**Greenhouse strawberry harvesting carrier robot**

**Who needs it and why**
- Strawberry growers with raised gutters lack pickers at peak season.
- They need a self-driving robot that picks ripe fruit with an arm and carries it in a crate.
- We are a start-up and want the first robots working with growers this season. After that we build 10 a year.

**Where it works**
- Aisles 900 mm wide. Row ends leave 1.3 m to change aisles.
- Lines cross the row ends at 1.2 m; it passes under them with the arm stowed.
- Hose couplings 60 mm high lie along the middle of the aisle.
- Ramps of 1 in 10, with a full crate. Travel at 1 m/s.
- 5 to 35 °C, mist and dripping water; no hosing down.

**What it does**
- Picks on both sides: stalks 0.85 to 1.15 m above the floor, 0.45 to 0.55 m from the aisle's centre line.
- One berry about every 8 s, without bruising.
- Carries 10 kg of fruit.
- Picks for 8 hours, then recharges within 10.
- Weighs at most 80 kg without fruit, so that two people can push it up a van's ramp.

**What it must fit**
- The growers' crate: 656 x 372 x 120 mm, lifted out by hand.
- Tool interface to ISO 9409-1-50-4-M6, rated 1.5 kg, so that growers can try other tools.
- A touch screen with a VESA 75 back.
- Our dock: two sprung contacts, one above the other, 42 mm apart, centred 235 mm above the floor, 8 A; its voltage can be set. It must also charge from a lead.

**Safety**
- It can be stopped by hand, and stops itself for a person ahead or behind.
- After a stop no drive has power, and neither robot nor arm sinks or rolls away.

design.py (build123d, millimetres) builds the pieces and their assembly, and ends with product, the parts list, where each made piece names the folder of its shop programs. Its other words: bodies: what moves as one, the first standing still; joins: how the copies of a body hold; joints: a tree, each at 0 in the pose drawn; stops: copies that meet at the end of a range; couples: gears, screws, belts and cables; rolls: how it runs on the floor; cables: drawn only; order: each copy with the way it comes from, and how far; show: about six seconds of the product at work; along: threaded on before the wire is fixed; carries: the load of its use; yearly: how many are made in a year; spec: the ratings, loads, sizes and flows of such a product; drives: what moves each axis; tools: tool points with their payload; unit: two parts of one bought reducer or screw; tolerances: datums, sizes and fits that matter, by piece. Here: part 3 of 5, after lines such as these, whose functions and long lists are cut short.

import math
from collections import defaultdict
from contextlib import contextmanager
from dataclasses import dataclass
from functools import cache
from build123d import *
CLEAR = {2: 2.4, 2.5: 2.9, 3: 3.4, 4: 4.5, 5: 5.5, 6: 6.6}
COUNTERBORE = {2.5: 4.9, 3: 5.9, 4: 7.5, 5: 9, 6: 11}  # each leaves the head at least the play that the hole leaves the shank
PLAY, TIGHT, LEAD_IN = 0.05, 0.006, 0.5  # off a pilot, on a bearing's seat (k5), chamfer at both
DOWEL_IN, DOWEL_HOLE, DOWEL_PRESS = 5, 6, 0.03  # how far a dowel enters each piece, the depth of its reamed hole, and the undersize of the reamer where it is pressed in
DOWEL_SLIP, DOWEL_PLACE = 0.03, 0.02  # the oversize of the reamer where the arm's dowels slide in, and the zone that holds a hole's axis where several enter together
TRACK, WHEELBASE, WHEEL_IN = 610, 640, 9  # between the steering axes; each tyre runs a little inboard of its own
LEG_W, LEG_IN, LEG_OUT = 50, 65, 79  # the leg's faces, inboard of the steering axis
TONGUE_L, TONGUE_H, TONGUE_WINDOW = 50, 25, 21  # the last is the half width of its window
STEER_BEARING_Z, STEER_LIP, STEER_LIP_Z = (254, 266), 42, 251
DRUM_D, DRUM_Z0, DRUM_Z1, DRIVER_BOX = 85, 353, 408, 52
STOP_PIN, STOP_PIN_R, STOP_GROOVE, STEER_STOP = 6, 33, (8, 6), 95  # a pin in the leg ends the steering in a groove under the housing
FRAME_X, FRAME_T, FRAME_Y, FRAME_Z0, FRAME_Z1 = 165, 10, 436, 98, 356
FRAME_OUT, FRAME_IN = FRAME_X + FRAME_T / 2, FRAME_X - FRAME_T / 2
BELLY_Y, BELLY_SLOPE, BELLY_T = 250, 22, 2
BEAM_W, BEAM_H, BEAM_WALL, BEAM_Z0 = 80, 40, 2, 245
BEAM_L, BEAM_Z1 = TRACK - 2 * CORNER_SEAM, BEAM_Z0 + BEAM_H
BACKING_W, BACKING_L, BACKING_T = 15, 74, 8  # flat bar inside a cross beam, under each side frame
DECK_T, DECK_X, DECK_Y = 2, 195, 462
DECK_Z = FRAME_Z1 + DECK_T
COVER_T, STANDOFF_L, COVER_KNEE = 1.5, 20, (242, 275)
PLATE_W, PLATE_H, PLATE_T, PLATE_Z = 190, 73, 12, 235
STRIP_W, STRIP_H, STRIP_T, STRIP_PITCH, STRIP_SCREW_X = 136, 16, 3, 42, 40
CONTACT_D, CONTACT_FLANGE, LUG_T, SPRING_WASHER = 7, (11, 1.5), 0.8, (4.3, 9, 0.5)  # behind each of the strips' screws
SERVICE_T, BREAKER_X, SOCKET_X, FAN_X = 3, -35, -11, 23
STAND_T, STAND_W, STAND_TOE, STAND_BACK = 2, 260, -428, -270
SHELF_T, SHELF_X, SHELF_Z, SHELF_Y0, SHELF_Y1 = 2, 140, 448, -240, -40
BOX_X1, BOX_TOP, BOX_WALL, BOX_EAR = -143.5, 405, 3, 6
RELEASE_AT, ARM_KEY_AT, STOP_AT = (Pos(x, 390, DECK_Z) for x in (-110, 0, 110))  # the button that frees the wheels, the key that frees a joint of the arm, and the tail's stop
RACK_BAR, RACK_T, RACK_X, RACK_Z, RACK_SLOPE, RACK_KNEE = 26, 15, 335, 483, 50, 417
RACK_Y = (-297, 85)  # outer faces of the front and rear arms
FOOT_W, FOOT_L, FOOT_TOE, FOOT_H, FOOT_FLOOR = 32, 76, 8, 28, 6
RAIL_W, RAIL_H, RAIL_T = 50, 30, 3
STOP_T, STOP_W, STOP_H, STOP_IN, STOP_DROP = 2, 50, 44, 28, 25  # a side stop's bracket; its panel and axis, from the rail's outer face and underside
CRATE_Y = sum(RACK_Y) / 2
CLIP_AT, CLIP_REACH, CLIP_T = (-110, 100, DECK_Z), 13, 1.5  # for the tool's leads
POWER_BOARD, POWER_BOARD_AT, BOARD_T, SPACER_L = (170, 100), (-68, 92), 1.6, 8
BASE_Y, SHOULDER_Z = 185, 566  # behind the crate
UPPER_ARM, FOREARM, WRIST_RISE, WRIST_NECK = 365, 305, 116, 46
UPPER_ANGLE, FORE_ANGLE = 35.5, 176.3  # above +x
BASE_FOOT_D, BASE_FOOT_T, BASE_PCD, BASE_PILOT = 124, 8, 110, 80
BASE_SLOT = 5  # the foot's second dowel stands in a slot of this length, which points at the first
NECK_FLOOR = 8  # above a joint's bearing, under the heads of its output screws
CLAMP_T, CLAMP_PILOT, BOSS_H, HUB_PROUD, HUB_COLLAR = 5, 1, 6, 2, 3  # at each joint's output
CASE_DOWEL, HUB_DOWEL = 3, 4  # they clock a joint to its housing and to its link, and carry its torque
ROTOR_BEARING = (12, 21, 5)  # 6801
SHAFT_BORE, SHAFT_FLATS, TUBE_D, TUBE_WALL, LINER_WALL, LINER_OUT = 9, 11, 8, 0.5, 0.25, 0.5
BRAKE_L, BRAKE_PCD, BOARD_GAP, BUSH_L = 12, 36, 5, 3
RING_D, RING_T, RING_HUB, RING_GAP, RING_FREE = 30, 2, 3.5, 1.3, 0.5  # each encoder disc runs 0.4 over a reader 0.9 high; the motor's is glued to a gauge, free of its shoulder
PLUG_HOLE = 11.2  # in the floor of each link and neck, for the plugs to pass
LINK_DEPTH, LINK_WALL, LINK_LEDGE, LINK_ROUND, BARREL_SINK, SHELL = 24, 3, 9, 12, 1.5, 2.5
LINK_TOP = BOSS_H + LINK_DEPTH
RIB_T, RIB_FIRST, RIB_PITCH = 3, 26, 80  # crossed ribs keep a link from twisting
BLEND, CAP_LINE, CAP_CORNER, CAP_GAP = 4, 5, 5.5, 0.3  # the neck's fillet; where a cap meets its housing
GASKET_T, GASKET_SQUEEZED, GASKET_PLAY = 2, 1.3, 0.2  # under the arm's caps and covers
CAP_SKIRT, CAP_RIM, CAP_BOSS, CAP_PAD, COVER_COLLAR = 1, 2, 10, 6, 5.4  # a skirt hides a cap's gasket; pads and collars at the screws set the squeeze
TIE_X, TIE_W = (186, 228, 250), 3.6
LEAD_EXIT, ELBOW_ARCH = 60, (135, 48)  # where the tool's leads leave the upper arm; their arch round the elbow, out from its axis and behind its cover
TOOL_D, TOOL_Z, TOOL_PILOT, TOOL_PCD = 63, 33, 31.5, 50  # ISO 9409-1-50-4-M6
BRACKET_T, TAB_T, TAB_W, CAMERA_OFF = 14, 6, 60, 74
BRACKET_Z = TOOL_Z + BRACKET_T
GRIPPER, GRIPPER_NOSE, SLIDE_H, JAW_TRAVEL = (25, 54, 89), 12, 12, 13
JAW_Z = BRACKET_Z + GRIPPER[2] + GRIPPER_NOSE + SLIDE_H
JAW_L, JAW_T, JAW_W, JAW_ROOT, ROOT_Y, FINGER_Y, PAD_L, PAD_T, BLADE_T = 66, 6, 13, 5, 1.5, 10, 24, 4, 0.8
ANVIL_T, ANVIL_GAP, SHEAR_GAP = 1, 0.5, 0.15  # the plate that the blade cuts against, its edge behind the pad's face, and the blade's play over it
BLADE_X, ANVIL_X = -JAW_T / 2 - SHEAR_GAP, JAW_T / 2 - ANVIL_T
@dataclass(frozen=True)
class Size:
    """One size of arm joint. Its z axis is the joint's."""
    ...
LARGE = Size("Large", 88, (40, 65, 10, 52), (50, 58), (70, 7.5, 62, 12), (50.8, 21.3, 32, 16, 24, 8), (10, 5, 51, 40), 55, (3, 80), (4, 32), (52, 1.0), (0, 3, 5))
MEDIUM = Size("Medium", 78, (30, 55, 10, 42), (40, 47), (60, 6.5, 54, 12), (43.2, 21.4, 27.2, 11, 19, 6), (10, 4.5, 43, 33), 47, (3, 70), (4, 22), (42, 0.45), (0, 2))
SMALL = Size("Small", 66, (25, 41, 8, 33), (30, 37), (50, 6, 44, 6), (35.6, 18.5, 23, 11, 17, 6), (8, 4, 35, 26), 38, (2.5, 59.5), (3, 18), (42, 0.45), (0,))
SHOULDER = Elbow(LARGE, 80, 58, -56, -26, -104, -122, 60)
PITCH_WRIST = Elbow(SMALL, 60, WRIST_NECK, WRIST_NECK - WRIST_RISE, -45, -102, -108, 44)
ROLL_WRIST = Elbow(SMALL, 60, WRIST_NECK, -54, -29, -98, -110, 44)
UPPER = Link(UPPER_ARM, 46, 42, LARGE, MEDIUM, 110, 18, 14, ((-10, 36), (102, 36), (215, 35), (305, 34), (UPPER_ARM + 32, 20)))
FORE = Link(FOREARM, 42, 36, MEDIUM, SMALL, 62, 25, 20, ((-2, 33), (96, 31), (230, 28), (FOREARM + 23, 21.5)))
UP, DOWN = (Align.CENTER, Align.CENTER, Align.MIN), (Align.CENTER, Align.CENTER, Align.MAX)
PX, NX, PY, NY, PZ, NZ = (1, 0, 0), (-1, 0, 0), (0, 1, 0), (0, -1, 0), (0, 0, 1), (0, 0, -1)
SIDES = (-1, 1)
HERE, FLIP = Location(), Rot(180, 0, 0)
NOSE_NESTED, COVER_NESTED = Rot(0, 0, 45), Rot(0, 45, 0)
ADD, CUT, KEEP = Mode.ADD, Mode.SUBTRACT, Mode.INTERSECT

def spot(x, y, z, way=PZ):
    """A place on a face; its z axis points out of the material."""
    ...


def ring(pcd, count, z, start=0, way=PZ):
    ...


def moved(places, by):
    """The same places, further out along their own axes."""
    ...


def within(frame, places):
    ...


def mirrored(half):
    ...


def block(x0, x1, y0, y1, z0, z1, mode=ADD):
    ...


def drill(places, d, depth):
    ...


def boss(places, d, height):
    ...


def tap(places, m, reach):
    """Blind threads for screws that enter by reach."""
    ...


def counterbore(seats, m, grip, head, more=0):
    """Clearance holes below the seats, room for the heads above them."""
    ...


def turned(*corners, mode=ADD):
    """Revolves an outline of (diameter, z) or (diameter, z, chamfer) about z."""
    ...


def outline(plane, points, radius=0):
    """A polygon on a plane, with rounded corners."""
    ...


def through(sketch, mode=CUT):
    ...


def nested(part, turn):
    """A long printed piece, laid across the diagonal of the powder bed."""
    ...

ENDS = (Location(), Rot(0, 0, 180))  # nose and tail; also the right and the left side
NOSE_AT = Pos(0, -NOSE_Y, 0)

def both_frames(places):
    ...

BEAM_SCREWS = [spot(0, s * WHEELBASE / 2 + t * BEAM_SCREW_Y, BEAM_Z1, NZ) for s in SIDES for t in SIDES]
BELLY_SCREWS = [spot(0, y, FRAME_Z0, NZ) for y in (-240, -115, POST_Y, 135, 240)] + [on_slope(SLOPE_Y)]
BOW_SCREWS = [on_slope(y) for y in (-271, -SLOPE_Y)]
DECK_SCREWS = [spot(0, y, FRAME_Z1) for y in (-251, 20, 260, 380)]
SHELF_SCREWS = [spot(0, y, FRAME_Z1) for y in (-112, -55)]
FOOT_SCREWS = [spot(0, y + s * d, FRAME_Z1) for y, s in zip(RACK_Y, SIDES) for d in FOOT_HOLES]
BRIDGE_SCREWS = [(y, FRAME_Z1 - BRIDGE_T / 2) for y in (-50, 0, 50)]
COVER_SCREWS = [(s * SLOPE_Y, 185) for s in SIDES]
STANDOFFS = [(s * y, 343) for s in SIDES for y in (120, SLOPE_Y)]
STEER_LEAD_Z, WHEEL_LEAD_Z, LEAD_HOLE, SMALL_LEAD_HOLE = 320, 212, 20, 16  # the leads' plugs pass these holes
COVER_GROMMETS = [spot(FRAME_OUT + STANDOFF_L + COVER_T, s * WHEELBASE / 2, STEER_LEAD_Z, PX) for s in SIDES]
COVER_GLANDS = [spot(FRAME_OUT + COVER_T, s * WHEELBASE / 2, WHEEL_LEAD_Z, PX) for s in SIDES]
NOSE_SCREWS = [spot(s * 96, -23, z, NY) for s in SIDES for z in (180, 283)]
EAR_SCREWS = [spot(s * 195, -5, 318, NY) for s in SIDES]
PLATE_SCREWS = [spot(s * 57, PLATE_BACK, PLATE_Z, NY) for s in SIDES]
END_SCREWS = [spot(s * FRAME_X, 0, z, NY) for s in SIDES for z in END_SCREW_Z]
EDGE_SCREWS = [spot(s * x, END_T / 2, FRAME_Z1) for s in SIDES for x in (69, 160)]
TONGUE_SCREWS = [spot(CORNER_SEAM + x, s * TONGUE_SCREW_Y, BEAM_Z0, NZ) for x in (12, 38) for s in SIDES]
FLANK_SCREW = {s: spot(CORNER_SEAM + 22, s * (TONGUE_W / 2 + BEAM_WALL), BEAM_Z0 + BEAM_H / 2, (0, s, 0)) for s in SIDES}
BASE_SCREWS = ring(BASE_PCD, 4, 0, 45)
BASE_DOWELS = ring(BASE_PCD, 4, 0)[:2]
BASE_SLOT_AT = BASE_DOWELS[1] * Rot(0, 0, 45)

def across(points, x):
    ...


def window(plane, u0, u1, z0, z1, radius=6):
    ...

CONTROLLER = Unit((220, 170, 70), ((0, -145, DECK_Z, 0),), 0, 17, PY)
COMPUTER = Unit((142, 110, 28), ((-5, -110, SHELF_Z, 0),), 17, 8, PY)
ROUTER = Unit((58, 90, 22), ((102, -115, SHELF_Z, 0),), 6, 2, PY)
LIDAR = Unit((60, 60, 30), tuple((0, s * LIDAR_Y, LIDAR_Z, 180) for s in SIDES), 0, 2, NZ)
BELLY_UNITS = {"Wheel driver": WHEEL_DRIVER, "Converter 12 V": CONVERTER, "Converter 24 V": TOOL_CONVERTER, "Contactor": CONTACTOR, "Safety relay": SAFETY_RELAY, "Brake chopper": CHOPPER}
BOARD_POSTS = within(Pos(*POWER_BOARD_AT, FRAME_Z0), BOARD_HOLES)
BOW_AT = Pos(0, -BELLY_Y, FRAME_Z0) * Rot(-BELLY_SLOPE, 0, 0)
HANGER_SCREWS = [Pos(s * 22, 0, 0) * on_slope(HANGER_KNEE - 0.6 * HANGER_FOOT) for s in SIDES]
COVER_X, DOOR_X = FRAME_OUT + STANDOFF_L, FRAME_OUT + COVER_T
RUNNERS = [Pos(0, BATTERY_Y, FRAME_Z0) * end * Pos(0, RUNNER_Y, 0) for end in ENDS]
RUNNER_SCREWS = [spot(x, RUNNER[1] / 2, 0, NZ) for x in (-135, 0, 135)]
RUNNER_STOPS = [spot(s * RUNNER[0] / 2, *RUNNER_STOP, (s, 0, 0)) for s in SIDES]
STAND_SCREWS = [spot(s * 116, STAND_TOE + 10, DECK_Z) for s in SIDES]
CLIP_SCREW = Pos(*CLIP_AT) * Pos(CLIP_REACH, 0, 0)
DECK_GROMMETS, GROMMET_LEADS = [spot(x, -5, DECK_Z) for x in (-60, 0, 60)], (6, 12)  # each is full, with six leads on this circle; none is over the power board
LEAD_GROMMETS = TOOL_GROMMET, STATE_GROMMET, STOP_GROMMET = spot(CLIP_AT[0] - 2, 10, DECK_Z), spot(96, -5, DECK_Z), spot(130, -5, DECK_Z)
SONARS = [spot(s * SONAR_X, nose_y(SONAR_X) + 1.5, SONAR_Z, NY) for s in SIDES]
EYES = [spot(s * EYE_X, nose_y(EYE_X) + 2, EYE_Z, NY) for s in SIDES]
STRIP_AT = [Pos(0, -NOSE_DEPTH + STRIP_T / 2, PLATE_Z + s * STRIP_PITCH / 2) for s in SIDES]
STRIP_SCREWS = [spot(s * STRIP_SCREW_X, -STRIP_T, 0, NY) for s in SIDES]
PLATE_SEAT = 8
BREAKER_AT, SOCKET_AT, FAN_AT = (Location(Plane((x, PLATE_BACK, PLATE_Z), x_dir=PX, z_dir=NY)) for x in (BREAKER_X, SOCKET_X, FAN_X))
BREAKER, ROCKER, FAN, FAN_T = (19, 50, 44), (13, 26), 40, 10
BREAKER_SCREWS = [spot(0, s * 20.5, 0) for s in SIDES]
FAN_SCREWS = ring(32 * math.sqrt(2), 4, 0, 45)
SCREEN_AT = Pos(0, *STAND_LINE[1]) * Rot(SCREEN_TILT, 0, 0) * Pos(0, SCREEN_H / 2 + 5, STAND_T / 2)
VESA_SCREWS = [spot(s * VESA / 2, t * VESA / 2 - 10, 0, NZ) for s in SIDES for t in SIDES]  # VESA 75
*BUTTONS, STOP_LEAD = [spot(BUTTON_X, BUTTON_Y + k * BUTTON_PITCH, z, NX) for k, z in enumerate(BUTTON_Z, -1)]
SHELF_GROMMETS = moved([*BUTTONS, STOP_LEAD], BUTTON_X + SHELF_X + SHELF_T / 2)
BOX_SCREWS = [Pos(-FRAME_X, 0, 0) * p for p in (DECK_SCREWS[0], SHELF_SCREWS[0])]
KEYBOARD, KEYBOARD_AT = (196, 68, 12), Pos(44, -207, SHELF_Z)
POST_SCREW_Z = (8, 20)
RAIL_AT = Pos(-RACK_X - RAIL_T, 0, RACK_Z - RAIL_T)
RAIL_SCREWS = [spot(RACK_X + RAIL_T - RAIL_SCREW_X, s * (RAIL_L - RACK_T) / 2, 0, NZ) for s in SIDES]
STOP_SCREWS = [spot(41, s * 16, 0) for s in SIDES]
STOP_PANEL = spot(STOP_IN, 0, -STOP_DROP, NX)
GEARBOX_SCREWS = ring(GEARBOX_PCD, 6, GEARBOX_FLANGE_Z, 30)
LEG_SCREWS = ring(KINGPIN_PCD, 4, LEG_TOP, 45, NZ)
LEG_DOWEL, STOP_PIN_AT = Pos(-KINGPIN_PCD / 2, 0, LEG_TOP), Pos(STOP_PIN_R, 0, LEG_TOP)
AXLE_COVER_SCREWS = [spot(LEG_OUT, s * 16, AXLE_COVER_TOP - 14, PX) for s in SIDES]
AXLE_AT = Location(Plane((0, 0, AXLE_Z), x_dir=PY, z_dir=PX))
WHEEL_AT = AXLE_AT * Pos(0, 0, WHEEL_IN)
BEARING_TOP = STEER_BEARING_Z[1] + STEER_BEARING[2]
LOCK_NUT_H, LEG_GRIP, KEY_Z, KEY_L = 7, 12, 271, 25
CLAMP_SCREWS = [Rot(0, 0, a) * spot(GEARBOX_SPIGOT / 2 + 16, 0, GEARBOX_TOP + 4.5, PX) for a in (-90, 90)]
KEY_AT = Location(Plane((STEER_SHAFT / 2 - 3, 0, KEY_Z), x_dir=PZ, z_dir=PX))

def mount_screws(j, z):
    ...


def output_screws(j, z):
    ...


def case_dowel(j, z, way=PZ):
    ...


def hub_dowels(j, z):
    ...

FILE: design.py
@cache
def make_brake_disc():
    end = SMALL.z_ring + RING_FREE - SMALL.z_brake
    with BuildPart() as disc:
        turned((0, 0), (14, 0), (14, -1.55), (30, -1.55), (30, -3.55), (14, -3.55), (14, end), (0, end))
        with BuildSketch():
            Circle(ROTOR_BEARING[0] / 2)
            Rectangle(SHAFT_FLATS + 0.04, 2 * SHAFT_FLATS, mode=KEEP)
        extrude(amount=-2 * BRAKE_L, mode=CUT)
    return disc.part


# ======================================================================== the arm's housings and links

BASE_H = SHOULDER_Z - SHOULDER.neck_l + LARGE.z_flange - DECK_Z

def output_seat(j, frame, floor):
    """The boss that runs in a joint's seal, clamps its inner ring, and is centred and dowelled on its hub."""
    boss([frame], j.seal[0], BOSS_H + 1)
    chamfer([e for e in edges().filter_by(GeomType.CIRCLE) if abs(e.radius - j.seal[0] / 2) < 1e-6 and (e.arc_center - frame.position).length < 1e-6], LEAD_IN)
    drill([frame * Pos(0, 0, HUB_PROUD)], j.bearing[0] + 0.02, HUB_PROUD)
    drill(within(frame, output_screws(j, floor)), CLEAR[j.output[0]], floor)
    drill(within(frame, hub_dowels(j, HUB_PROUD + DOWEL_HOLE)), HUB_DOWEL + DOWEL_SLIP, DOWEL_HOLE)
    drill([frame * Pos(0, 0, floor)], PLUG_HOLE, floor)


@cache
def make_arm_base():
    j = LARGE
    with BuildPart() as base:
        turned((j.case, 0.3 - DECK_T), (BASE_PILOT, 0.3 - DECK_T, LEAD_IN), (BASE_PILOT, 0), (BASE_FOOT_D, 0, LEAD_IN), (BASE_FOOT_D, BASE_FOOT_T, 1), (j.od + 6, BASE_FOOT_T), (j.od, BASE_FOOT_T + 12), (j.od, BASE_H, 0.3), (j.case, BASE_H, LEAD_IN))
        drill(moved(BASE_SCREWS, BASE_FOOT_T), CLEAR[6], BASE_FOOT_T)
        drill(moved(BASE_DOWELS[:1], BASE_FOOT_T), HUB_DOWEL + DOWEL_SLIP, BASE_FOOT_T)
        with BuildSketch(BASE_SLOT_AT):
            SlotOverall(BASE_SLOT, HUB_DOWEL + DOWEL_SLIP)
        extrude(amount=BASE_FOOT_T, mode=CUT)
        tap(mount_screws(j, BASE_H), j.mount[0], 8)
        drill([case_dowel(j, BASE_H)], CASE_DOWEL + DOWEL_SLIP, DOWEL_HOLE)
    return base.part


def neck_frame(h):
    """The output of the joint before, in the housing's coordinates."""
    return Location(Plane((h.neck_l, 0, h.neck_z), x_dir=PZ, z_dir=NX))


CAP_ANGLES = (-75, 0, 75)


def cap_screws(h, z):
    return [Rot(0, 0, a) * spot(h.joint.mount[1] / 2, 0, z, NZ) for a in CAP_ANGLES]


def under_cap(h, gap=0, lift=0):
    """What the cap takes from the barrel, seen from the side; drawn back from the housing by gap, and from its end by lift."""
    far, top, line, end = h.crown - 20, -h.joint.od, -CAP_LINE - gap, h.back - lift
    with BuildSketch(Plane.XZ) as side:
        Polygon((top, h.cap_z - gap), (top, far), (-top, far), (-top, end), (line, end), (line, h.cap_z - gap), align=None)
        fillet([v for v in side.vertices() if abs(v.X - line) < 1e-6 and v.Y > end + 1], CAP_CORNER - gap)
        fillet([v for v in side.vertices() if abs(v.X - line) < 1e-6 and v.Y < end + 1e-6], CAP_CORNER + 2 * gap - lift)
    return side.sketch


@cache
def make_joint_housing(h):
    j, neck = h.joint, neck_frame(h)
    with BuildPart() as housing:
        with Locations(Location((0, 0, j.z_flange), (0, 0, 180))):
            Cylinder(j.od / 2, 20 - h.crown + j.z_flange - 5, align=DOWN)
        boss([neck * Pos(0, 0, BOSS_H)], h.neck_d, h.neck_l - BOSS_H)
        fillet([e for e in housing.edges() if e.geom_type not in (GeomType.LINE, GeomType.CIRCLE)], BLEND)
        through(under_cap(h))
        output_seat(j, neck, NECK_FLOOR)
        drill([Pos(0, 0, j.z_flange)], j.case, -h.crown)
        drill([neck * Pos(0, 0, h.neck_l + j.od)], h.cavity, h.neck_l + j.od - NECK_FLOOR - 2)
        drill([neck * Pos(0, 0, NECK_FLOOR + 2)], j.output[1] + COUNTERBORE[j.output[0]] + 1, 2)
        tap(mount_screws(j, j.z_flange), j.mount[0], 8)
        drill([case_dowel(j, j.z_flange)], CASE_DOWEL + DOWEL_SLIP, DOWEL_HOLE)
        tap(cap_screws(h, h.back), 2.5, 5)
    return housing.part


CAP_GRIP, CAP_NOTCH = 3.5, 5.5  # under a screw's head, and the width of its recess (DIN 974-1), which is open to the cap's rim


def cap_seat(h):
    return h.back - CAP_GRIP


def cap_pads(h, grow=0):
    """From each screw's axis outward; the gasket passes inside them."""
    with BuildSketch() as pads:
        with Locations(*[Rot(0, 0, a) * Pos(h.joint.mount[1] / 2 - grow, 0) for a in CAP_ANGLES]):
            Rectangle(CAP_BOSS, CAP_PAD + 2 * grow, align=(Align.MIN, Align.CENTER))
    return pads.sketch


def gasket_ring(h):
    """Bore and outside of a cap's gasket."""
    return h.joint.case + 2 * CAP_GAP, h.joint.od - 2 * (CAP_SKIRT + GASKET_PLAY)


@cache
def make_joint_cap(h):
    """Wraps the housing's back and top, and opens the way to the neck's screws. Its gasket lies all round on a rim that stands inward."""
    j, rim_t, bore = h.joint, GASKET_SQUEEZED + CAP_RIM, gasket_ring(h)[0]
    edge = min(h.back - h.crown - 1, 10)
    with BuildPart() as rim:
        turned((bore, 0), (j.od, 0), (j.od, h.crown), (bore, h.crown))
        window(Plane.XZ, -j.od, -CAP_LINE - rim_t, 2 * h.crown, h.cap_z - rim_t, CAP_CORNER - rim_t)
    with BuildPart() as room:
        with Locations((0, 0, h.crown + 2)):
            Cylinder(j.od / 2 - SHELL, -h.crown, align=UP)
        fillet(room.edges().group_by(Axis.Z)[0], edge - 1)
        drill(cap_screws(h, h.crown), CAP_BOSS, h.back - h.crown)
        add(rim.part, mode=CUT)
    with BuildPart() as rebate:
        Cylinder(j.od / 2 - CAP_SKIRT, -h.crown, align=DOWN)
        through(under_cap(h, GASKET_SQUEEZED, GASKET_SQUEEZED))
        through(cap_pads(h))
    with BuildPart() as cap:
        with Locations((0, 0, h.crown)):
            Cylinder(j.od / 2, -h.crown, align=UP)
        fillet(cap.edges().group_by(Axis.Z)[0], edge)
        add([room.part, rebate.part], mode=CUT)
        through(under_cap(h, CAP_GAP), KEEP)
        drill(cap_screws(h, cap_seat(h)), CLEAR[2.5], CAP_GRIP)
        with BuildSketch(Plane.XY.offset(cap_seat(h))):
            with Locations(*[Rot(0, 0, a) * Pos((j.mount[1] + CAP_BOSS) / 2, 0) for a in CAP_ANGLES]):
                SlotCenterToCenter(CAP_BOSS, CAP_NOTCH)
        extrude(amount=h.crown - h.back, mode=CUT)
    return cap.part


@cache
def make_cap_gasket(h):
    """Closed-cell foam, cut flat and glued into the cap; drawn at its free thickness, of which the cap takes a third."""
    (bore, outside), free = gasket_ring(h), GASKET_SQUEEZED - GASKET_T
    with BuildPart() as opening:
        Cylinder(bore / 2, -h.crown, align=DOWN)
        drill(cap_screws(h, h.crown), CAP_BOSS, -h.crown)
    with BuildPart() as gasket:
        Cylinder(outside / 2, -h.crown, align=DOWN)
        add(opening.part, mode=CUT)
        through(cap_pads(h, GASKET_PLAY))
        drill(cap_screws(h, h.crown), CLEAR[2.5], -h.crown)
        block(0, outside, -GASKET_PLAY / 2, GASKET_PLAY / 2, h.crown, 0, CUT)  # its ends are butted and glued behind the middle screw's pad
        through(under_cap(h, free, free), KEEP)
        through(under_cap(h, GASKET_SQUEEZED, GASKET_SQUEEZED))
    return gasket.part


def taper(link):
    return math.asin((link.root_r - link.tip_r) / link.length)


def link_outline(link, z, inset=0):
    a, r0, r1 = taper(link), link.root_r - inset, link.tip_r - inset
    root, tip = (r0 * math.sin(a), r0 * math.cos(a)), (link.length + r1 * math.sin(a), r1 * math.cos(a))
    with BuildSketch(Plane.XY.offset(z)) as shape:
        with BuildLine():
            ThreePointArc(root, (-r0, 0), (root[0], -root[1]))
            Line((root[0], -root[1]), (tip[0], -tip[1]))
            ThreePointArc((tip[0], -tip[1]), (link.length + r1, 0), tip)
            Line(tip, root)
        make_face()
    return shape.sketch


def cover_screws(link, z):
    return [spot(x, s * y, z) for x, y in link.screws for s in SIDES]


def screw_lugs(link, z, width=8):
    """Lugs that reach from the wall to the cover's screws."""
    with BuildSketch(Plane.XY.offset(z)) as lugs:
        for x, y in ((x, s * y) for x, y in link.screws for s in SIDES):
            angle = math.degrees(math.atan2(y, x - min(max(x, 0), link.length)))
            with Locations(Pos(x, y) * Rot(0, 0, angle) * Pos(8, 0)):
                SlotCenterToCenter(16, width)
    return lugs.sketch


def ribs(link):
    """Crossed from wall to wall, between the two joints."""
    span = link.length - RIB_FIRST - link.carries.od / 2 + 2
    bays = round(span / RIB_PITCH)
    bay = span / bays
    half = (link.root_r + link.tip_r) / 2 - LINK_WALL
    with BuildSketch() as lattice:
        with Locations(*[(RIB_FIRST + (k + 0.5) * bay, 0) for k in range(bays)]):
            for s in SIDES:
                Rectangle(math.hypot(bay, 2 * half) + 12, RIB_T, rotation=s * math.degrees(math.atan2(2 * half, bay)))
    return lattice.sketch


def rounded_pockets(room, *taken):
    with BuildSketch() as left:
        add(room)
        add(list(taken), mode=CUT)
    cores = [core for face in left.faces() if 2 * face.area / face.outer_wire().length > POCKET_R + 1 for core in offset(face, -POCKET_R, mode=Mode.PRIVATE).faces()]
    return [pocket for core in cores for pocket in offset(core, POCKET_R, mode=Mode.PRIVATE).faces()]


def barrel_frame(link):
    """The joint that the link carries, in the link's coordinates."""
    return Location(Plane((link.length, 0, BOSS_H - link.offset), x_dir=PX, z_dir=NZ))


def barrel_screws(link, z):
    return within(Pos(link.length, 0, 0), mount_screws(link.carries, z))


def barrel_dowel(link, way=PZ):
    """Between the barrel and its link, in the barrel's coordinates."""
    return case_dowel(link.carries, -link.offset - BARREL_SINK, way)


POCKET_R = 3.2
ROUND_STOP, ROUND_PILOT = 36, 2  # the rounded back edges run out this far from each joint


@cache
def make_link(link):
    ledge, j = BOSS_H + LINK_LEDGE, link.carries
    with BuildSketch(Plane.XZ) as corner:  # what the rounding takes, beside the cutter's axis
        Rectangle(LINK_ROUND + ROUND_PILOT, LINK_ROUND, align=Align.MIN)
        with Locations((LINK_ROUND + ROUND_PILOT, LINK_ROUND)):
            Circle(LINK_ROUND, mode=CUT)
    run = link.length * math.cos(taper(link)) - 2 * ROUND_STOP
    with BuildPart() as rounding:
        extrude(corner.sketch, run, dir=PY)
        revolve(corner.sketch, Axis.Z, -90)
        revolve(corner.sketch.moved(Pos(0, run, 0)), Axis((0, run, 0), PZ), 90)
    edge = Rot(0, 0, -90 - math.degrees(taper(link))) * Pos(-link.root_r - ROUND_PILOT, ROUND_STOP, BOSS_H) * rounding.part
    floor = outline(Plane.XY, [(x, s * (r - 15)) for x, r, s in ((40, link.root_r, -1), (link.length - 50, link.tip_r, -1), (link.length - 50, link.tip_r, 1), (40, link.root_r, 1))])
    upper, lower = rounded_pockets(link_outline(link, 0, LINK_WALL), screw_lugs(link, 0), ribs(link)), rounded_pockets(floor, ribs(link))
    with BuildPart() as body:
        extrude(link_outline(link, BOSS_H), LINK_DEPTH, dir=PZ)
        add([edge, mirror(edge, Plane.XZ, mode=Mode.PRIVATE)], mode=CUT)
        for pockets, z in ((upper, ledge), (lower, BOSS_H + LINK_WALL)):
            extrude([pocket.moved(Pos(0, 0, z)) for pocket in pockets], LINK_DEPTH, dir=PZ, mode=CUT)
        output_seat(link.driven_by, Location(), ledge)
        drill([Pos(link.length, 0, ledge)], j.case, LINK_LEDGE)
        drill([Pos(link.length, 0, BOSS_H + BARREL_SINK)], j.od + PLAY, BARREL_SINK)
        drill(barrel_screws(link, ledge), CLEAR[j.mount[0]], LINK_LEDGE)
        drill([barrel_frame(link) * barrel_dowel(link)], CASE_DOWEL - DOWEL_PRESS, DOWEL_HOLE)
        tap(cover_screws(link, LINK_TOP), 2.5, 6)
    return body.part


COVER_GRIP, CREASE_Y = 6, 6
COVER_PLAY = 0.5  # added to the screws' holes and recesses, for the long print's scatter
ARM_GROMMETS, TWIN_LEADS = [spot(x, 0, LINK_TOP + UPPER.cover_h) for x in (LEAD_EXIT, UPPER_ARM)], (2, 5)  # the second is on the elbow's axis


def cover_body(link, inset):
    with BuildPart(mode=Mode.PRIVATE) as dome:
        extrude(link_outline(link, LINK_TOP, inset), link.cover_h - inset, dir=PZ)
        fillet(dome.edges().group_by(Axis.Z)[-1], link.cover_r - inset)
    return dome.part


@cache
def make_link_cover(link):
    with BuildPart() as room:
        add(cover_body(link, SHELL))
        extrude(screw_lugs(link, LINK_TOP), link.cover_h, dir=PZ, mode=CUT)
    with BuildPart() as cover:
        add(cover_body(link, 0))
        add(room.part, mode=CUT)
        extrude(link_outline(link, LINK_TOP, -1), GASKET_SQUEEZED, dir=PZ, mode=CUT)
        boss(cover_screws(link, LINK_TOP), COVER_COLLAR, GASKET_SQUEEZED)
        start, end = (LEAD_EXIT + LEAD_HOLE, UPPER_ARM - LEAD_HOLE) if link is UPPER else (-link.length, 2 * link.length)
        with Locations(*[((start + end) / 2, s * CREASE_Y, LINK_TOP + link.cover_h + 3) for s in SIDES]):  # two creases along the crown
            Cylinder(4, end - start, rotation=(0, 90, 0), mode=CUT)
        if link is UPPER:
            drill(ARM_GROMMETS, SMALL_LEAD_HOLE, SHELL)
        counterbore(cover_screws(link, LINK_TOP + COVER_GRIP), 2.5, COVER_GRIP, link.cover_h, COVER_PLAY)
    return nested(cover.part, COVER_NESTED)


@cache
def make_cover_gasket(link):
    """Closed-cell foam, stuck under the cover; drawn at its free thickness, of which the cover takes a third."""
    top = LINK_TOP + GASKET_SQUEEZED
    with BuildPart() as opening:
        extrude(link_outline(link, top, LINK_WALL + 0.5), GASKET_T, dir=NZ)
        through(screw_lugs(link, top, COVER_COLLAR + 2 * (GASKET_PLAY + GASKET_T)))
    with BuildPart() as gasket:
        extrude(link_outline(link, top), GASKET_T, dir=NZ)
        add(opening.part, mode=CUT)
        drill(cover_screws(link, top), COVER_COLLAR + 2 * GASKET_PLAY, GASKET_T)
    return gasket.part


@cache
def make_barrel(link):
    """In the frame of the joint that it holds."""
    j, back = link.carries, -link.offset - BARREL_SINK
    with BuildPart() as barrel:
        turned((j.case, j.z_flange, LEAD_IN), (j.od, j.z_flange, 0.3), (j.od, back, LEAD_IN), (j.case, back, 0.3))
        tap(mount_screws(j, j.z_flange), j.mount[0], 8)
        tap(ring(j.mount[1], 6, back, 0, NZ), j.mount[0], 8.5)
        drill([case_dowel(j, j.z_flange), barrel_dowel(link, NZ)], CASE_DOWEL + DOWEL_SLIP, DOWEL_HOLE)
    return barrel.part


@cache
def make_cable_tie(x):
    """Drawn shut round the forearm and the tool's leads."""
    half, top = FORE.root_r - (x - TIE_W / 2) * math.tan(taper(FORE)) + 0.06, LINK_TOP + FORE.cover_h + 0.02
    with BuildSketch(Plane.YZ.offset(x)) as loop:
        Polygon(*mirrored([(6, BOSS_H - 5.5), (half, BOSS_H), (half, top)]), align=None)
        fillet(loop.vertices().group_by(Axis.Y)[-1], FORE.cover_r)
        fillet([v for v in loop.vertices() if abs(v.Y - BOSS_H) < 1e-6], LINK_ROUND - 2)
    with BuildPart() as tie:
        extrude(offset(loop.sketch, 1, mode=Mode.PRIVATE), TIE_W / 2, both=True)
        block(x - 3, x + 3, -3, 3, BOSS_H - 10, BOSS_H - 6)
        extrude(loop.sketch, TIE_W, both=True, mode=CUT)
    return tie.part


@cache
def make_lead_tie():
    """Drawn shut round the tool's two leads, which lie along its z axis."""
    with BuildPart() as tie:
        with BuildSketch():
            SlotOverall(10.2, 6)
            with Locations((0, 4)):
                Rectangle(4, 3)
            SlotOverall(8.2, 4, mode=CUT)
        extrude(amount=TIE_W / 2, both=True)
    return tie.part


# ======================================================================== the tool, in the frame of J6: -x is up

TOOL_SCREWS = ring(TOOL_PCD, 4, TOOL_Z, 45)
TOOL_DOWEL = Pos(TOOL_PCD / 2, 0, TOOL_Z)
BRACKET_GRIP, TOOL_RECESS = 7, 25
GRIPPER_SCREWS = [spot(s * 6, t * 21, BRACKET_Z, NZ) for s in SIDES for t in SIDES]
CAMERA_SCREWS = [spot(-CAMERA_OFF, s * 22.5, BRACKET_Z, NZ) for s in SIDES]
JAW_AT = [end * Pos(0, JAW_TRAVEL, JAW_Z) for end in ENDS]
JAW_SCREWS = [spot(s * 6.5, JAW_W / 2, 0) for s in SIDES]
JAW_DOWELS = [spot(0, y, 0) for y in (4, 10.5)]  # they keep the blade's play over the anvil
BLADE_SCREWS = [spot(BLADE_X, (PAD_T + FINGER_Y) / 2, JAW_L - z, NX) for z in (6, 17)]
ANVIL_SCREWS = [p * Pos(0, 0, BLADE_X - JAW_T / 2) * FLIP for p in BLADE_SCREWS]


@cache
def make_tool_flange():
    j = SMALL
    with BuildPart() as flange:
        turned((0, BOSS_H), (TOOL_D, BOSS_H, LEAD_IN), (TOOL_D, TOOL_Z, 1), (TOOL_PILOT, TOOL_Z, LEAD_IN), (TOOL_PILOT, NECK_FLOOR + 4), (TOOL_RECESS, NECK_FLOOR + 4), (TOOL_RECESS, NECK_FLOOR), (0, NECK_FLOOR))
        output_seat(j, Location(), NECK_FLOOR)
        tap(TOOL_SCREWS, 6, 9)
        drill([TOOL_DOWEL], 6, 8)
    return flange.part


@cache
def make_camera_bracket():
    with BuildPart() as bracket:
        turned((0, TOOL_Z - 3), (TOOL_PILOT - PLAY, TOOL_Z - 3, LEAD_IN), (TOOL_PILOT - PLAY, TOOL_Z), (TOOL_D, TOOL_Z), (TOOL_D, BRACKET_Z), (0, BRACKET_Z))
        tab = [(-10, 15), (-45, 15), (10 - CAMERA_OFF, TAB_W / 2), (-CAMERA_OFF - 10, TAB_W / 2)]
        extrude(outline(Plane.XY.offset(BRACKET_Z), tab + [(x, -y) for x, y in reversed(tab)], 5), TAB_T, dir=NZ)
        fillet([e for e in bracket.edges().filter_by(Axis.Z) if abs(math.hypot(e.center().X, e.center().Y) - TOOL_D / 2) < 1e-4 and e.center().X < 0], 5)
        counterbore(moved(TOOL_SCREWS, BRACKET_GRIP), 6, BRACKET_GRIP, BRACKET_T)
        counterbore(moved(GRIPPER_SCREWS, BRACKET_GRIP), 3, BRACKET_GRIP, BRACKET_T - BRACKET_GRIP)
        drill(moved(CAMERA_SCREWS, TAB_T), CLEAR[3], TAB_T)
        drill([TOOL_DOWEL * Pos(0, 0, 6)], 6 + DOWEL_SLIP, 6)
    return bracket.part


@cache
def make_camera():
    with BuildPart() as camera:
        with BuildSketch(Plane.XY.offset(BRACKET_Z)):
            with Locations((-CAMERA_OFF, 0)):
                RectangleRounded(25, 90, 9)
        extrude(amount=25)
        drill([spot(-CAMERA_OFF, y, BRACKET_Z + 25) for y in (-32, -16, 12, 32)], 9, 1)  # two imagers, projector, colour lens
        drill(CAMERA_SCREWS, 3, 6)
    return camera.part


@cache
def make_gripper_body():
    with BuildPart() as body:
        with Locations((0, 0, BRACKET_Z)):
            Box(*GRIPPER, align=UP)
        chamfer(body.edges().filter_by(Axis.Z), 1.5)
        boss([spot(-4, GRIPPER[1] / 2, BRACKET_Z + 12, PY)], 10, 8)  # socket of its lead
        drill(GRIPPER_SCREWS, 3, 8)
        drill([spot(s * 5, GRIPPER[1] / 2, BRACKET_Z + z, PY) for s in SIDES for z in (30, 70)], 4, 0.6)  # sunk screws of its cover
    return body.part


@cache
def make_gripper_rail():
    """The black head; the slides' racks run in its T-slot."""
    z, h, w = BRACKET_Z + GRIPPER[2], GRIPPER[0] / 2, GRIPPER[1] / 2
    with BuildPart() as rail:
        block(-h, h, -w, w, z, z + GRIPPER_NOSE)
        block(-7.03, 7.03, -w + 0.95, w - 0.95, z + 3.97, z + 8.03, CUT)
        block(-4.03, 4.03, -w + 0.95, w - 0.95, z + 8, z + GRIPPER_NOSE, CUT)
    return rail.part


@cache
def make_gripper_slide():
    with BuildPart() as slide:
        block(-10, 10, 0, JAW_W, 0.05 - SLIDE_H, 0)
        block(-4, 4, 0, JAW_W, -SLIDE_H - 3.4, 0)
        block(0.3, 4, 0, JAW_W, -SLIDE_H - 5, 0)
        block(0.3, 7, -2 * JAW_TRAVEL, JAW_W, -SLIDE_H - 8, -SLIDE_H - 4)  # its rack, beside the other one
        drill(JAW_SCREWS, 3, 8)
        drill(JAW_DOWELS, 2, 4)
    return slide.part


@cache
def make_jaw():
    """A slim finger that slips in beside the stalk. One flank takes the blade; on the other jaw, the other flank takes the anvil."""
    side = [(ROOT_Y, 0), (JAW_W, 0), (JAW_W, JAW_ROOT + 4), (FINGER_Y, 30), (FINGER_Y, JAW_L - 2), (FINGER_Y - 2, JAW_L), (PAD_T, JAW_L), (PAD_T, 30), (ROOT_Y, JAW_ROOT + 4)]
    with BuildPart() as jaw:
        block(-10, 10, ROOT_Y, JAW_W, 0, JAW_ROOT)
        extrude(outline(Plane.YZ.offset(BLADE_X), side), ANVIL_X - BLADE_X, dir=PX)
        drill(moved(JAW_SCREWS, JAW_ROOT), CLEAR[3], JAW_ROOT)
        drill(moved(JAW_DOWELS, 4), 2, 4)
        drill(BLADE_SCREWS, 2, JAW_T)
    return jaw.part


@cache
def make_jaw_pad():
    """Of 30 Shore A, and so thick that a stalk of 3 mm sinks right into the pair."""
    with BuildPart() as pad:
        block(-ANVIL_X, ANVIL_X, 0, PAD_T, JAW_L - PAD_L, JAW_L)
    return pad.part


@cache
def make_anvil():
    with BuildPart() as anvil:
        block(ANVIL_X, JAW_T / 2, ANVIL_GAP, FINGER_Y, JAW_L - PAD_L, JAW_L - 2)
        drill(ANVIL_SCREWS, 2.2, ANVIL_T)
    return anvil.part


BLADE_EDGE, BLADE_BEVEL = -1.5, 20


@cache
def make_blade():
    """Passes the anvil's edge a millimetre before the jaws are shut, when the pads below already hold the stalk."""
    x, rise = BLADE_X, BLADE_T / math.tan(math.radians(BLADE_BEVEL))
    with BuildPart() as blade:
        extrude(outline(Plane.XY.offset(JAW_L - PAD_L), [(x, BLADE_EDGE), (x, FINGER_Y), (x - BLADE_T, FINGER_Y), (x - BLADE_T, BLADE_EDGE + rise)]), PAD_L - 2, dir=PZ)
        drill(moved(BLADE_SCREWS, BLADE_T), 2.2, BLADE_T)
    return blade.part


# ======================================================================== how it goes together

PLACES, BODIES, JOINS, SCREWS = defaultdict(list), defaultdict(list), [], {}
# Every screw and nut that enters metal is set with medium thread locker, and the metal faces that meet on the arm's outside get flange sealant; neither is drawn
# Bought bearings, seals, dowels and clinch nuts are drawn at their nominal size; what presses them in lies in their makers' tolerances
SCREW_KINDS = {"Cap": "ISO4762", "Button": "ISO7380", "Countersunk": "ISO10642", "Set": "ISO4026"}


def numbers(vector):
    return [round(c, 4) + 0 for c in vector]


def point(frame, x=0, y=0, z=0):
    return (frame * Pos(x, y, z)).position


def heading(frame, way=PZ):
    return numbers(point(frame, *way) - frame.position)


def join(how, host, *copies):
    JOINS.extend([copy, host, how] for copy in copies)


class Bench:
    """Notes down each copy's place and body, and the steps in which the copies go together."""

    def __init__(self, body, frame=HERE):
        self.body, self.frame, self.steps = body, frame, []

    def copy(self, name, at=HERE, body=None):
        PLACES[name].append(self.frame * at)
        label = f"{name}-{len(PLACES[name])}"
        BODIES[body or self.body].append(label)
        return label

    def step(self, copies, way=PZ, travel=50):
        self.steps.append({"put": copies, "from": heading(self.frame, way), "travel": travel} if self.steps else {"put": copies})

    def put(self, name, at=HERE, way=PZ, travel=50, body=None):
        label = self.copy(name, at, body)
        self.step([label], way, travel)
        return label

    def tie(self, name, at, body=None):
        label = self.copy(name, at, body)
        self.steps.append({"put": [label], "in_place": "tied"})
        return label

    def each(self, name, places, travel, body=None):
        """Copies that come along their own axes; those that come the same way share a step."""
        ways = defaultdict(list)
        for at in places:
            ways[tuple(heading(at))].append(self.copy(name, at, body))
        for way, copies in ways.items():
            self.step(copies, way, travel)
        return [label for copies in ways.values() for label in copies]

    def screws(self, kind, m, length, places, body=None, sunk=0):
        name = f"{kind} screw M{m}x{length}"
        SCREWS[name] = (kind, m, length)
        return self.each(name, places, length + sunk + 2, body)

    def bearing(self, name, at, way, travel, turning):
        self.step([self.copy(f"{name} outer ring", at), self.copy(f"{name} inner ring", at, turning)], way, travel)
        return self.steps[-1]["put"]

    @contextmanager
    def aside(self, name, way, travel, frame=HERE, body=None):
        """A group that is built on a bench of its own, then comes in as one."""
        bench = Bench(body or self.body, self.frame * frame)
        yield bench
        self.steps.append({"group": name, "steps": bench.steps})
        self.step([f"@{name}"], heading(frame, way), travel)


def fit_unit(bench, name, unit, sheet, places=None):
    for at in places or unit.places:
        bench.put(name, at, heading(at), 20)
        bench.screws("Button", 4, 6 + math.ceil(sheet / 2) * 2, moved(within(at, unit.screws), sheet))


def fit_dowels(bench, host, d, length, places, depth, body=None):
    """Pressed into their host as far as depth."""
    join("press", host, *bench.each(f"Dowel {d}x{length}", moved(places, -depth), depth + 2, body))


def fit_tray_stops(bench, end):
    places = [at * stop for at in RUNNERS for stop in RUNNER_STOPS if heading(at * stop)[0] == end]
    bench.each("Stop washer", places, 10)
    bench.screws("Button", 4, 12, moved(places, 1))


def under(places, by):
    """The far side of a sheet, for nuts."""
    return [p * Pos(0, 0, -by) * FLIP for p in places]


def fit_button(bench, name, at, panel, head="button"):
    bench.step([bench.copy(f"{name} switch", at), bench.copy(f"{name} {head}", at)], heading(at), 40)
    bench.each("Switch nut", under([at], panel), 35)


def fit_lidar(bench, k):
    with bench.aside(f"lidar {k + 1}", PZ, 70) as b:
        join("press", b.put("Lidar hanger", ENDS[k]), *b.each("Clinch nut M4", under(within(ENDS[k], HANGER_SCREWS), BELLY_T), 5))
        fit_unit(b, "Lidar", LIDAR, BELLY_T, [LIDAR.places[k]])
    bench.screws("Button", 4, 8, moved(within(ENDS[k], HANGER_SCREWS), BELLY_T))


robot = Bench("chassis")
BODIES["chassis"] = []

# ---- Frame
fit_dowels(robot, robot.put("Arm bridge", Pos(0, BASE_Y, 0)), HUB_DOWEL, 16, within(Pos(0, BASE_Y, FRAME_Z1), BASE_DOWELS), DOWEL_HOLE)
for s in SIDES:
    robot.put("Side frame", Pos(s * FRAME_X, 0, 0), (s, 0, 0), 20)
robot.screws("Cap", 5, 20, [spot(s * FRAME_OUT, BASE_Y + y, z, (s, 0, 0)) for s in SIDES for y, z in BRIDGE_SCREWS])
for end in ENDS:
    robot.put("Cross beam", end * Pos(0, -WHEELBASE / 2, 0), NZ, 200)
for s in SIDES:
    robot.step([robot.copy("Backing bar", Pos(s * FRAME_X, t * WHEELBASE / 2, BEAM_Z1 - BEAM_WALL)) for t in SIDES], (s, 0, 0), 100)
robot.screws("Cap", 5, 20, moved(both_frames(BEAM_SCREWS), BEAM_WALL + BACKING_T))
for end in ENDS:
    robot.put("End plate", end * NOSE_AT, heading(end, NY), 20)
    robot.screws("Cap", 5, 20, within(end * NOSE_AT, END_SCREWS))

POWER_BOARD_PLACE = Pos(*POWER_BOARD_AT, FRAME_Z0 + SPACER_L)
with robot.aside("bow", NZ, 100) as b:
    b.put("Bow plate", BOW_AT)
    fit_lidar(b, 0)
with robot.aside("belly", NZ, 150) as b:
    b.put("Belly pan")
    fit_lidar(b, 1)
    runners = b.each("Tray runner", RUNNERS, 10)
    b.screws("Button", 4, 12, moved([at * p for at in RUNNERS for p in RUNNER_SCREWS], BELLY_T))
    fit_tray_stops(b, 1)
    for name, unit in BELLY_UNITS.items():
        fit_unit(b, name, unit, BELLY_T)
    b.each("Board post", BOARD_POSTS, 10)
    b.screws("Button", 3, 5, under(BOARD_POSTS, BELLY_T))
    b.put("Power board", POWER_BOARD_PLACE, PZ, 10)
    b.screws("Button", 3, 5, moved(BOARD_POSTS, SPACER_L + BOARD_T))
robot.screws("Button", 4, 12, moved(both_frames(BELLY_SCREWS + BOW_SCREWS), BELLY_T))

for side in ENDS:
    robot.each("Standoff", within(side, across(STANDOFFS, FRAME_OUT)), 10)
    with robot.aside(f"side cover {ENDS.index(side) + 1}", PX, 100, side) as b:
        b.put("Side cover")
        b.each("Small grommet", COVER_GROMMETS, 10)
        b.each("Gland", COVER_GLANDS, 12)
        b.each("Gland nut", under(COVER_GLANDS, COVER_T), 10)
    robot.screws("Button", 4, 10, within(side, across(COVER_SCREWS, DOOR_X) + across(STANDOFFS, COVER_X + COVER_T)))

# ---- Corners
CORNERS = {f"{end} {side}": Pos(s * TRACK / 2, t * WHEELBASE / 2, 0) * Rot(0, 0, 90 + 90 * s)
           for end, t in zip(("front", "rear"), SIDES) for side, s in zip(("left", "right"), SIDES)}
OUTWARD = dict(zip(CORNERS, (-1, 1, 1, -1)))  # along each corner's own y, toward the nearer end
for name, corner in CORNERS.items():
    leg, wheel, rotor = f"{name} leg", f"{name} wheel", f"{name} steering rotor"
    with robot.aside(f"{name} corner", NX, TONGUE_L + 10, corner) as b:
        housing = b.put("Corner housing")
        rings = [b.bearing("Steering bearing", Pos(0, 0, z), PZ, 40, leg) for z in STEER_BEARING_Z]
        with b.aside(f"{name} kingpin", NZ, 50, body=leg) as g:
            kingpin = g.put("Kingpin")
            join("press", kingpin, g.put("Dowel 4x12", LEG_DOWEL * Pos(0, 0, -6), NZ, 10))
        join("press", housing, *(outer for outer, _ in rings))
        join("press", kingpin, *(inner for _, inner in rings))
        b.put("Lock nut", Pos(0, 0, BEARING_TOP), PZ, 12, leg)
        with b.aside(f"{name} gearbox", PZ, 40) as g:
            g.step([g.copy("Gearbox case"), g.copy("Gearbox output", body=leg), g.copy("Gearbox input", body=rotor)])
            g.put("Key", KEY_AT, PX, 8, leg)
        b.screws("Cap", 4, 20, GEARBOX_SCREWS)
        b.step([b.copy("Steering flange"), b.copy("Steering cover"), b.copy("Steering stator"), b.copy("Steering rotor", body=rotor)], PZ, 20)
        b.screws("Set", 4, 16, CLAMP_SCREWS)
        with b.aside(leg, NZ, 15, body=leg) as g:
            fit_dowels(g, g.put("Wheel leg"), STOP_PIN, 16, [STOP_PIN_AT], 9)
        b.screws("Cap", 5, 20, moved(LEG_SCREWS, LEG_GRIP), leg)
        b.step([b.copy("Hub stator", WHEEL_AT, leg), b.copy("Hub shell", WHEEL_AT, wheel), b.copy("Tyre", WHEEL_AT, wheel)], NX, 140)
        b.put("Axle washer", AXLE_AT * Pos(0, 0, LEG_OUT), PX, 15, leg)
        b.put("Axle nut", AXLE_AT * Pos(0, 0, LEG_OUT + 2.5), PX, 12, leg)
        b.put("Axle cover", HERE, PX, 15, leg)
        b.screws("Cap", 4, 25, moved(AXLE_COVER_SCREWS, 17), leg)
    robot.screws("Button", 6, 12, within(corner, [*TONGUE_SCREWS, FLANK_SCREW[OUTWARD[name]]]))

# ---- Nose and tail
STRIP_BACKS = [at * p * Pos(0, 0, -PLATE_T - STRIP_T / 2) * FLIP for at in STRIP_AT for p in STRIP_SCREWS]
TERMINALS = [Location(Plane(p.position, x_dir=PX, z_dir=PY)) for p in moved(STRIP_BACKS[::2], CONTACT_FLANGE[1])]  # each on the flange of a bush

STRIP_WASHERS = moved(TERMINALS, LUG_T) + moved(STRIP_BACKS[1::2], CONTACT_FLANGE[1])
for name, end in zip(("nose", "tail"), ENDS):
    with robot.aside(name, NY, 30, end * NOSE_AT) as b:
        panel = b.put("Nose panel", NOSE_NESTED.inverse())
        join("glue", panel, b.put("Light tape", HERE, NY, 25), b.put("Light strip", HERE, NY, 20), *b.each("Sonar", SONARS, 25), *b.each("Docking eye", EYES, 12))
    robot.screws("Button", 5, 30, within(end * NOSE_AT, NOSE_SCREWS))
    robot.screws("Cap", 3, 12, within(end * NOSE_AT, EAR_SCREWS))
with robot.aside("charging plate", NY, 30, NOSE_AT) as b:
    b.put("Charging plate")
    b.step([b.copy("Charging strip", at) for at in STRIP_AT], NY, 10)
    for screw, length in zip(STRIP_SCREWS, (25, 20)):
        b.screws("Countersunk", 4, length, [at * screw for at in STRIP_AT])
    b.each("Contact bush", STRIP_BACKS, 25)
    b.each("Ring terminal", TERMINALS, 12)
    b.each("Spring washer", STRIP_WASHERS, 12)
    b.each("Nut M4", moved(STRIP_WASHERS, SPRING_WASHER[2]), 12)
robot.screws("Button", 5, 35, within(NOSE_AT, moved(PLATE_SCREWS, PLATE_SEAT)))
TAIL_AT = ENDS[1] * NOSE_AT
with robot.aside("service plate", NY, 60, TAIL_AT) as b:
    b.put("Service plate")
    b.put("Main breaker", BREAKER_AT, PY, 12)
    b.screws("Button", 3, 8, moved(within(BREAKER_AT, BREAKER_SCREWS), SERVICE_T))
    b.put("Charging socket", SOCKET_AT, PY, 20)
    b.each("Socket nut", moved([SOCKET_AT], SERVICE_T), 15)
    b.put("Fan", FAN_AT, PY, 10)
    b.screws("Button", 3, 20, moved(within(FAN_AT, FAN_SCREWS), SERVICE_T))
    b.each("Nut M3", under(within(FAN_AT, FAN_SCREWS), FAN_T), 10)
robot.screws("Button", 5, 30, within(TAIL_AT, moved(PLATE_SCREWS, SERVICE_T)))

# ---- Deck
with robot.aside("deck", PZ, 20) as b:
    deck = b.put("Deck")
    join("press", deck, *b.each("Clinch nut M5", under(STAND_SCREWS, DECK_T), 5), *b.each("Clinch nut M4", under([CLIP_SCREW], DECK_T), 5))
    b.put("Lead clip", Pos(*CLIP_AT), PZ, 10)
    b.screws("Button", 4, 8, moved([CLIP_SCREW], CLIP_T))
    join("snap", deck, *b.each("Large grommet", DECK_GROMMETS, 10), *b.each("Deck grommet", LEAD_GROMMETS, 10))
    fit_unit(b, "Controller", CONTROLLER, DECK_T)
    fit_button(b, "Stop", STOP_AT, DECK_T)
    fit_button(b, "Release", RELEASE_AT, DECK_T)
    fit_button(b, "Arm release", ARM_KEY_AT, DECK_T, "key")
robot.screws("Button", 4, 12, moved(both_frames(DECK_SCREWS)[1:] + [end * NOSE_AT * p for end in ENDS for p in EDGE_SCREWS], DECK_T))
with robot.aside("shelf", PZ, 100) as b:
    shelf = b.put("Computer shelf")
    fit_unit(b, "Computer", COMPUTER, SHELF_T)
    fit_unit(b, "Router", ROUTER, SHELF_T)
    b.each("Shelf grommet", SHELF_GROMMETS, 10)
with robot.aside("button box", PZ, 50) as b:
    b.put("Button box")
    for name, at in zip(("Start", "Pause"), BUTTONS):
        fit_button(b, name, at, BOX_WALL)
robot.screws("Button", 4, 20, moved(BOX_SCREWS, DECK_T + BOX_EAR))
robot.screws("Button", 4, 16, moved(both_frames(SHELF_SCREWS)[1:], DECK_T + SHELF_T))
with robot.aside("screen", PZ, 20) as b:
    b.put("Screen stand")
    b.step([b.copy("Screen case", SCREEN_AT), b.copy("Screen glass", SCREEN_AT)], heading(SCREEN_AT), 20)
    b.screws("Button", 4, 8, moved(within(SCREEN_AT, VESA_SCREWS), STAND_T))
robot.screws("Button", 5, 10, moved(STAND_SCREWS, STAND_T))
join("rests", shelf, robot.put("Keyboard", KEYBOARD_AT, PZ, 20))
join("rests", "Steering cover-2", robot.put("Mouse", Pos(TRACK / 2, -WHEELBASE / 2, DRUM_Z1), PZ, 20))

for y, t in zip(RACK_Y, SIDES):
    for s in SIDES:
        foot = Pos(s * FRAME_X, y, DECK_Z) * Rot(0, 0, 90 + 90 * t)
        with robot.aside(f"rack arm {len(PLACES['Rack arm']) + 1}", PZ, 20) as b:
            b.put("Rack foot", foot)
            b.put("Rack arm", Pos(0, y - (t + s) * RACK_T / 2, 0) * Rot(0, 0, 90 - 90 * s), (0, -t, 0), 10)
            b.screws("Cap", 5, 25, within(foot, [spot(0, RACK_T, z, PY) for z in POST_SCREW_Z]))
robot.screws("Cap", 5, 20, moved(both_frames(FOOT_SCREWS), DECK_T + FOOT_FLOOR))
RAILS = [Pos(0, CRATE_Y, 0) * side * RAIL_AT for side in ENDS]
rails = [robot.put("Rack rail", at, heading(at, NX), 60) for at in RAILS]
robot.screws("Button", 5, 12, [at * p for at in RAILS for p in RAIL_SCREWS])
for k, at in enumerate(RAILS, 1):
    with robot.aside(f"side stop {k}", NZ, 20, at) as b:
        join("press", b.put("Stop bracket"), *b.each("Clinch nut M4", under(STOP_SCREWS, STOP_T), 5))
        fit_button(b, "Side stop", STOP_PANEL, STOP_T)
robot.screws("Countersunk", 4, 8, [at * p for at in RAILS for p in moved(STOP_SCREWS, RAIL_T)])

# ---- Arm: each joint's frame, and the frame of what it turns
J1 = Pos(0, BASE_Y, SHOULDER_Z - SHOULDER.neck_l)
TURRET = J1 * Rot(0, 0, 90)
J2 = TURRET * neck_frame(SHOULDER).inverse()
UPPER_AT = J2 * Rot(0, 0, -90 - UPPER_ANGLE)
J3 = UPPER_AT * barrel_frame(UPPER)
FORE_AT = J3 * Rot(0, 0, FORE_ANGLE - UPPER_ANGLE)
J4 = FORE_AT * barrel_frame(FORE)
PITCH_AT = J4 * Rot(0, 0, FORE_ANGLE - 90)
J5 = PITCH_AT * neck_frame(PITCH_WRIST).inverse()
YAW_AT = J5 * Rot(0, 0, -90)
J6 = YAW_AT * neck_frame(ROLL_WRIST).inverse()


@dataclass(frozen=True)
class ArmAxis:
    name: str
    size: Size
    frame: Location
    output: Location
    on: str
    moves: str
    travel: tuple
    speed: float


AXES = (ArmAxis("base", LARGE, J1, TURRET, "chassis", "turret", (-175, 175), 120),
        ArmAxis("shoulder", LARGE, J2, UPPER_AT, "turret", "upper arm", (UPPER_ANGLE - 210, UPPER_ANGLE + 30), 120),  # 120 each side of upright
        ArmAxis("elbow", MEDIUM, J3, FORE_AT, "upper arm", "forearm", (UPPER_ANGLE - FORE_ANGLE - 150, UPPER_ANGLE - FORE_ANGLE + 150), 150),  # 150 each side of straight
        ArmAxis("wrist pitch", SMALL, J4, PITCH_AT, "forearm", "wrist", (-175, 175), 180),
        ArmAxis("wrist yaw", SMALL, J5, YAW_AT, "wrist", "hand", (-175, 175), 180),
        ArmAxis("tool roll", SMALL, J6, J6, "hand", "tool", (-175, 175), 180))
TORQUE = {LARGE: (52, 107), MEDIUM: (24, 54), SMALL: (7.8, 28)}  # rated and peak of each reducer; the large one is of the high-torque series
ARM_DRIVES, ARM_COUPLES = [], []


def board_frame(axis):
    return axis.frame * Pos(0, 0, axis.size.z_board) * FLIP


def plug_in(bench, sockets, body):
    for name, (socket, at) in sockets.items():
        join("press", socket, *bench.each(f"{name} plug", [bench.frame.inverse() * at], 8, body))
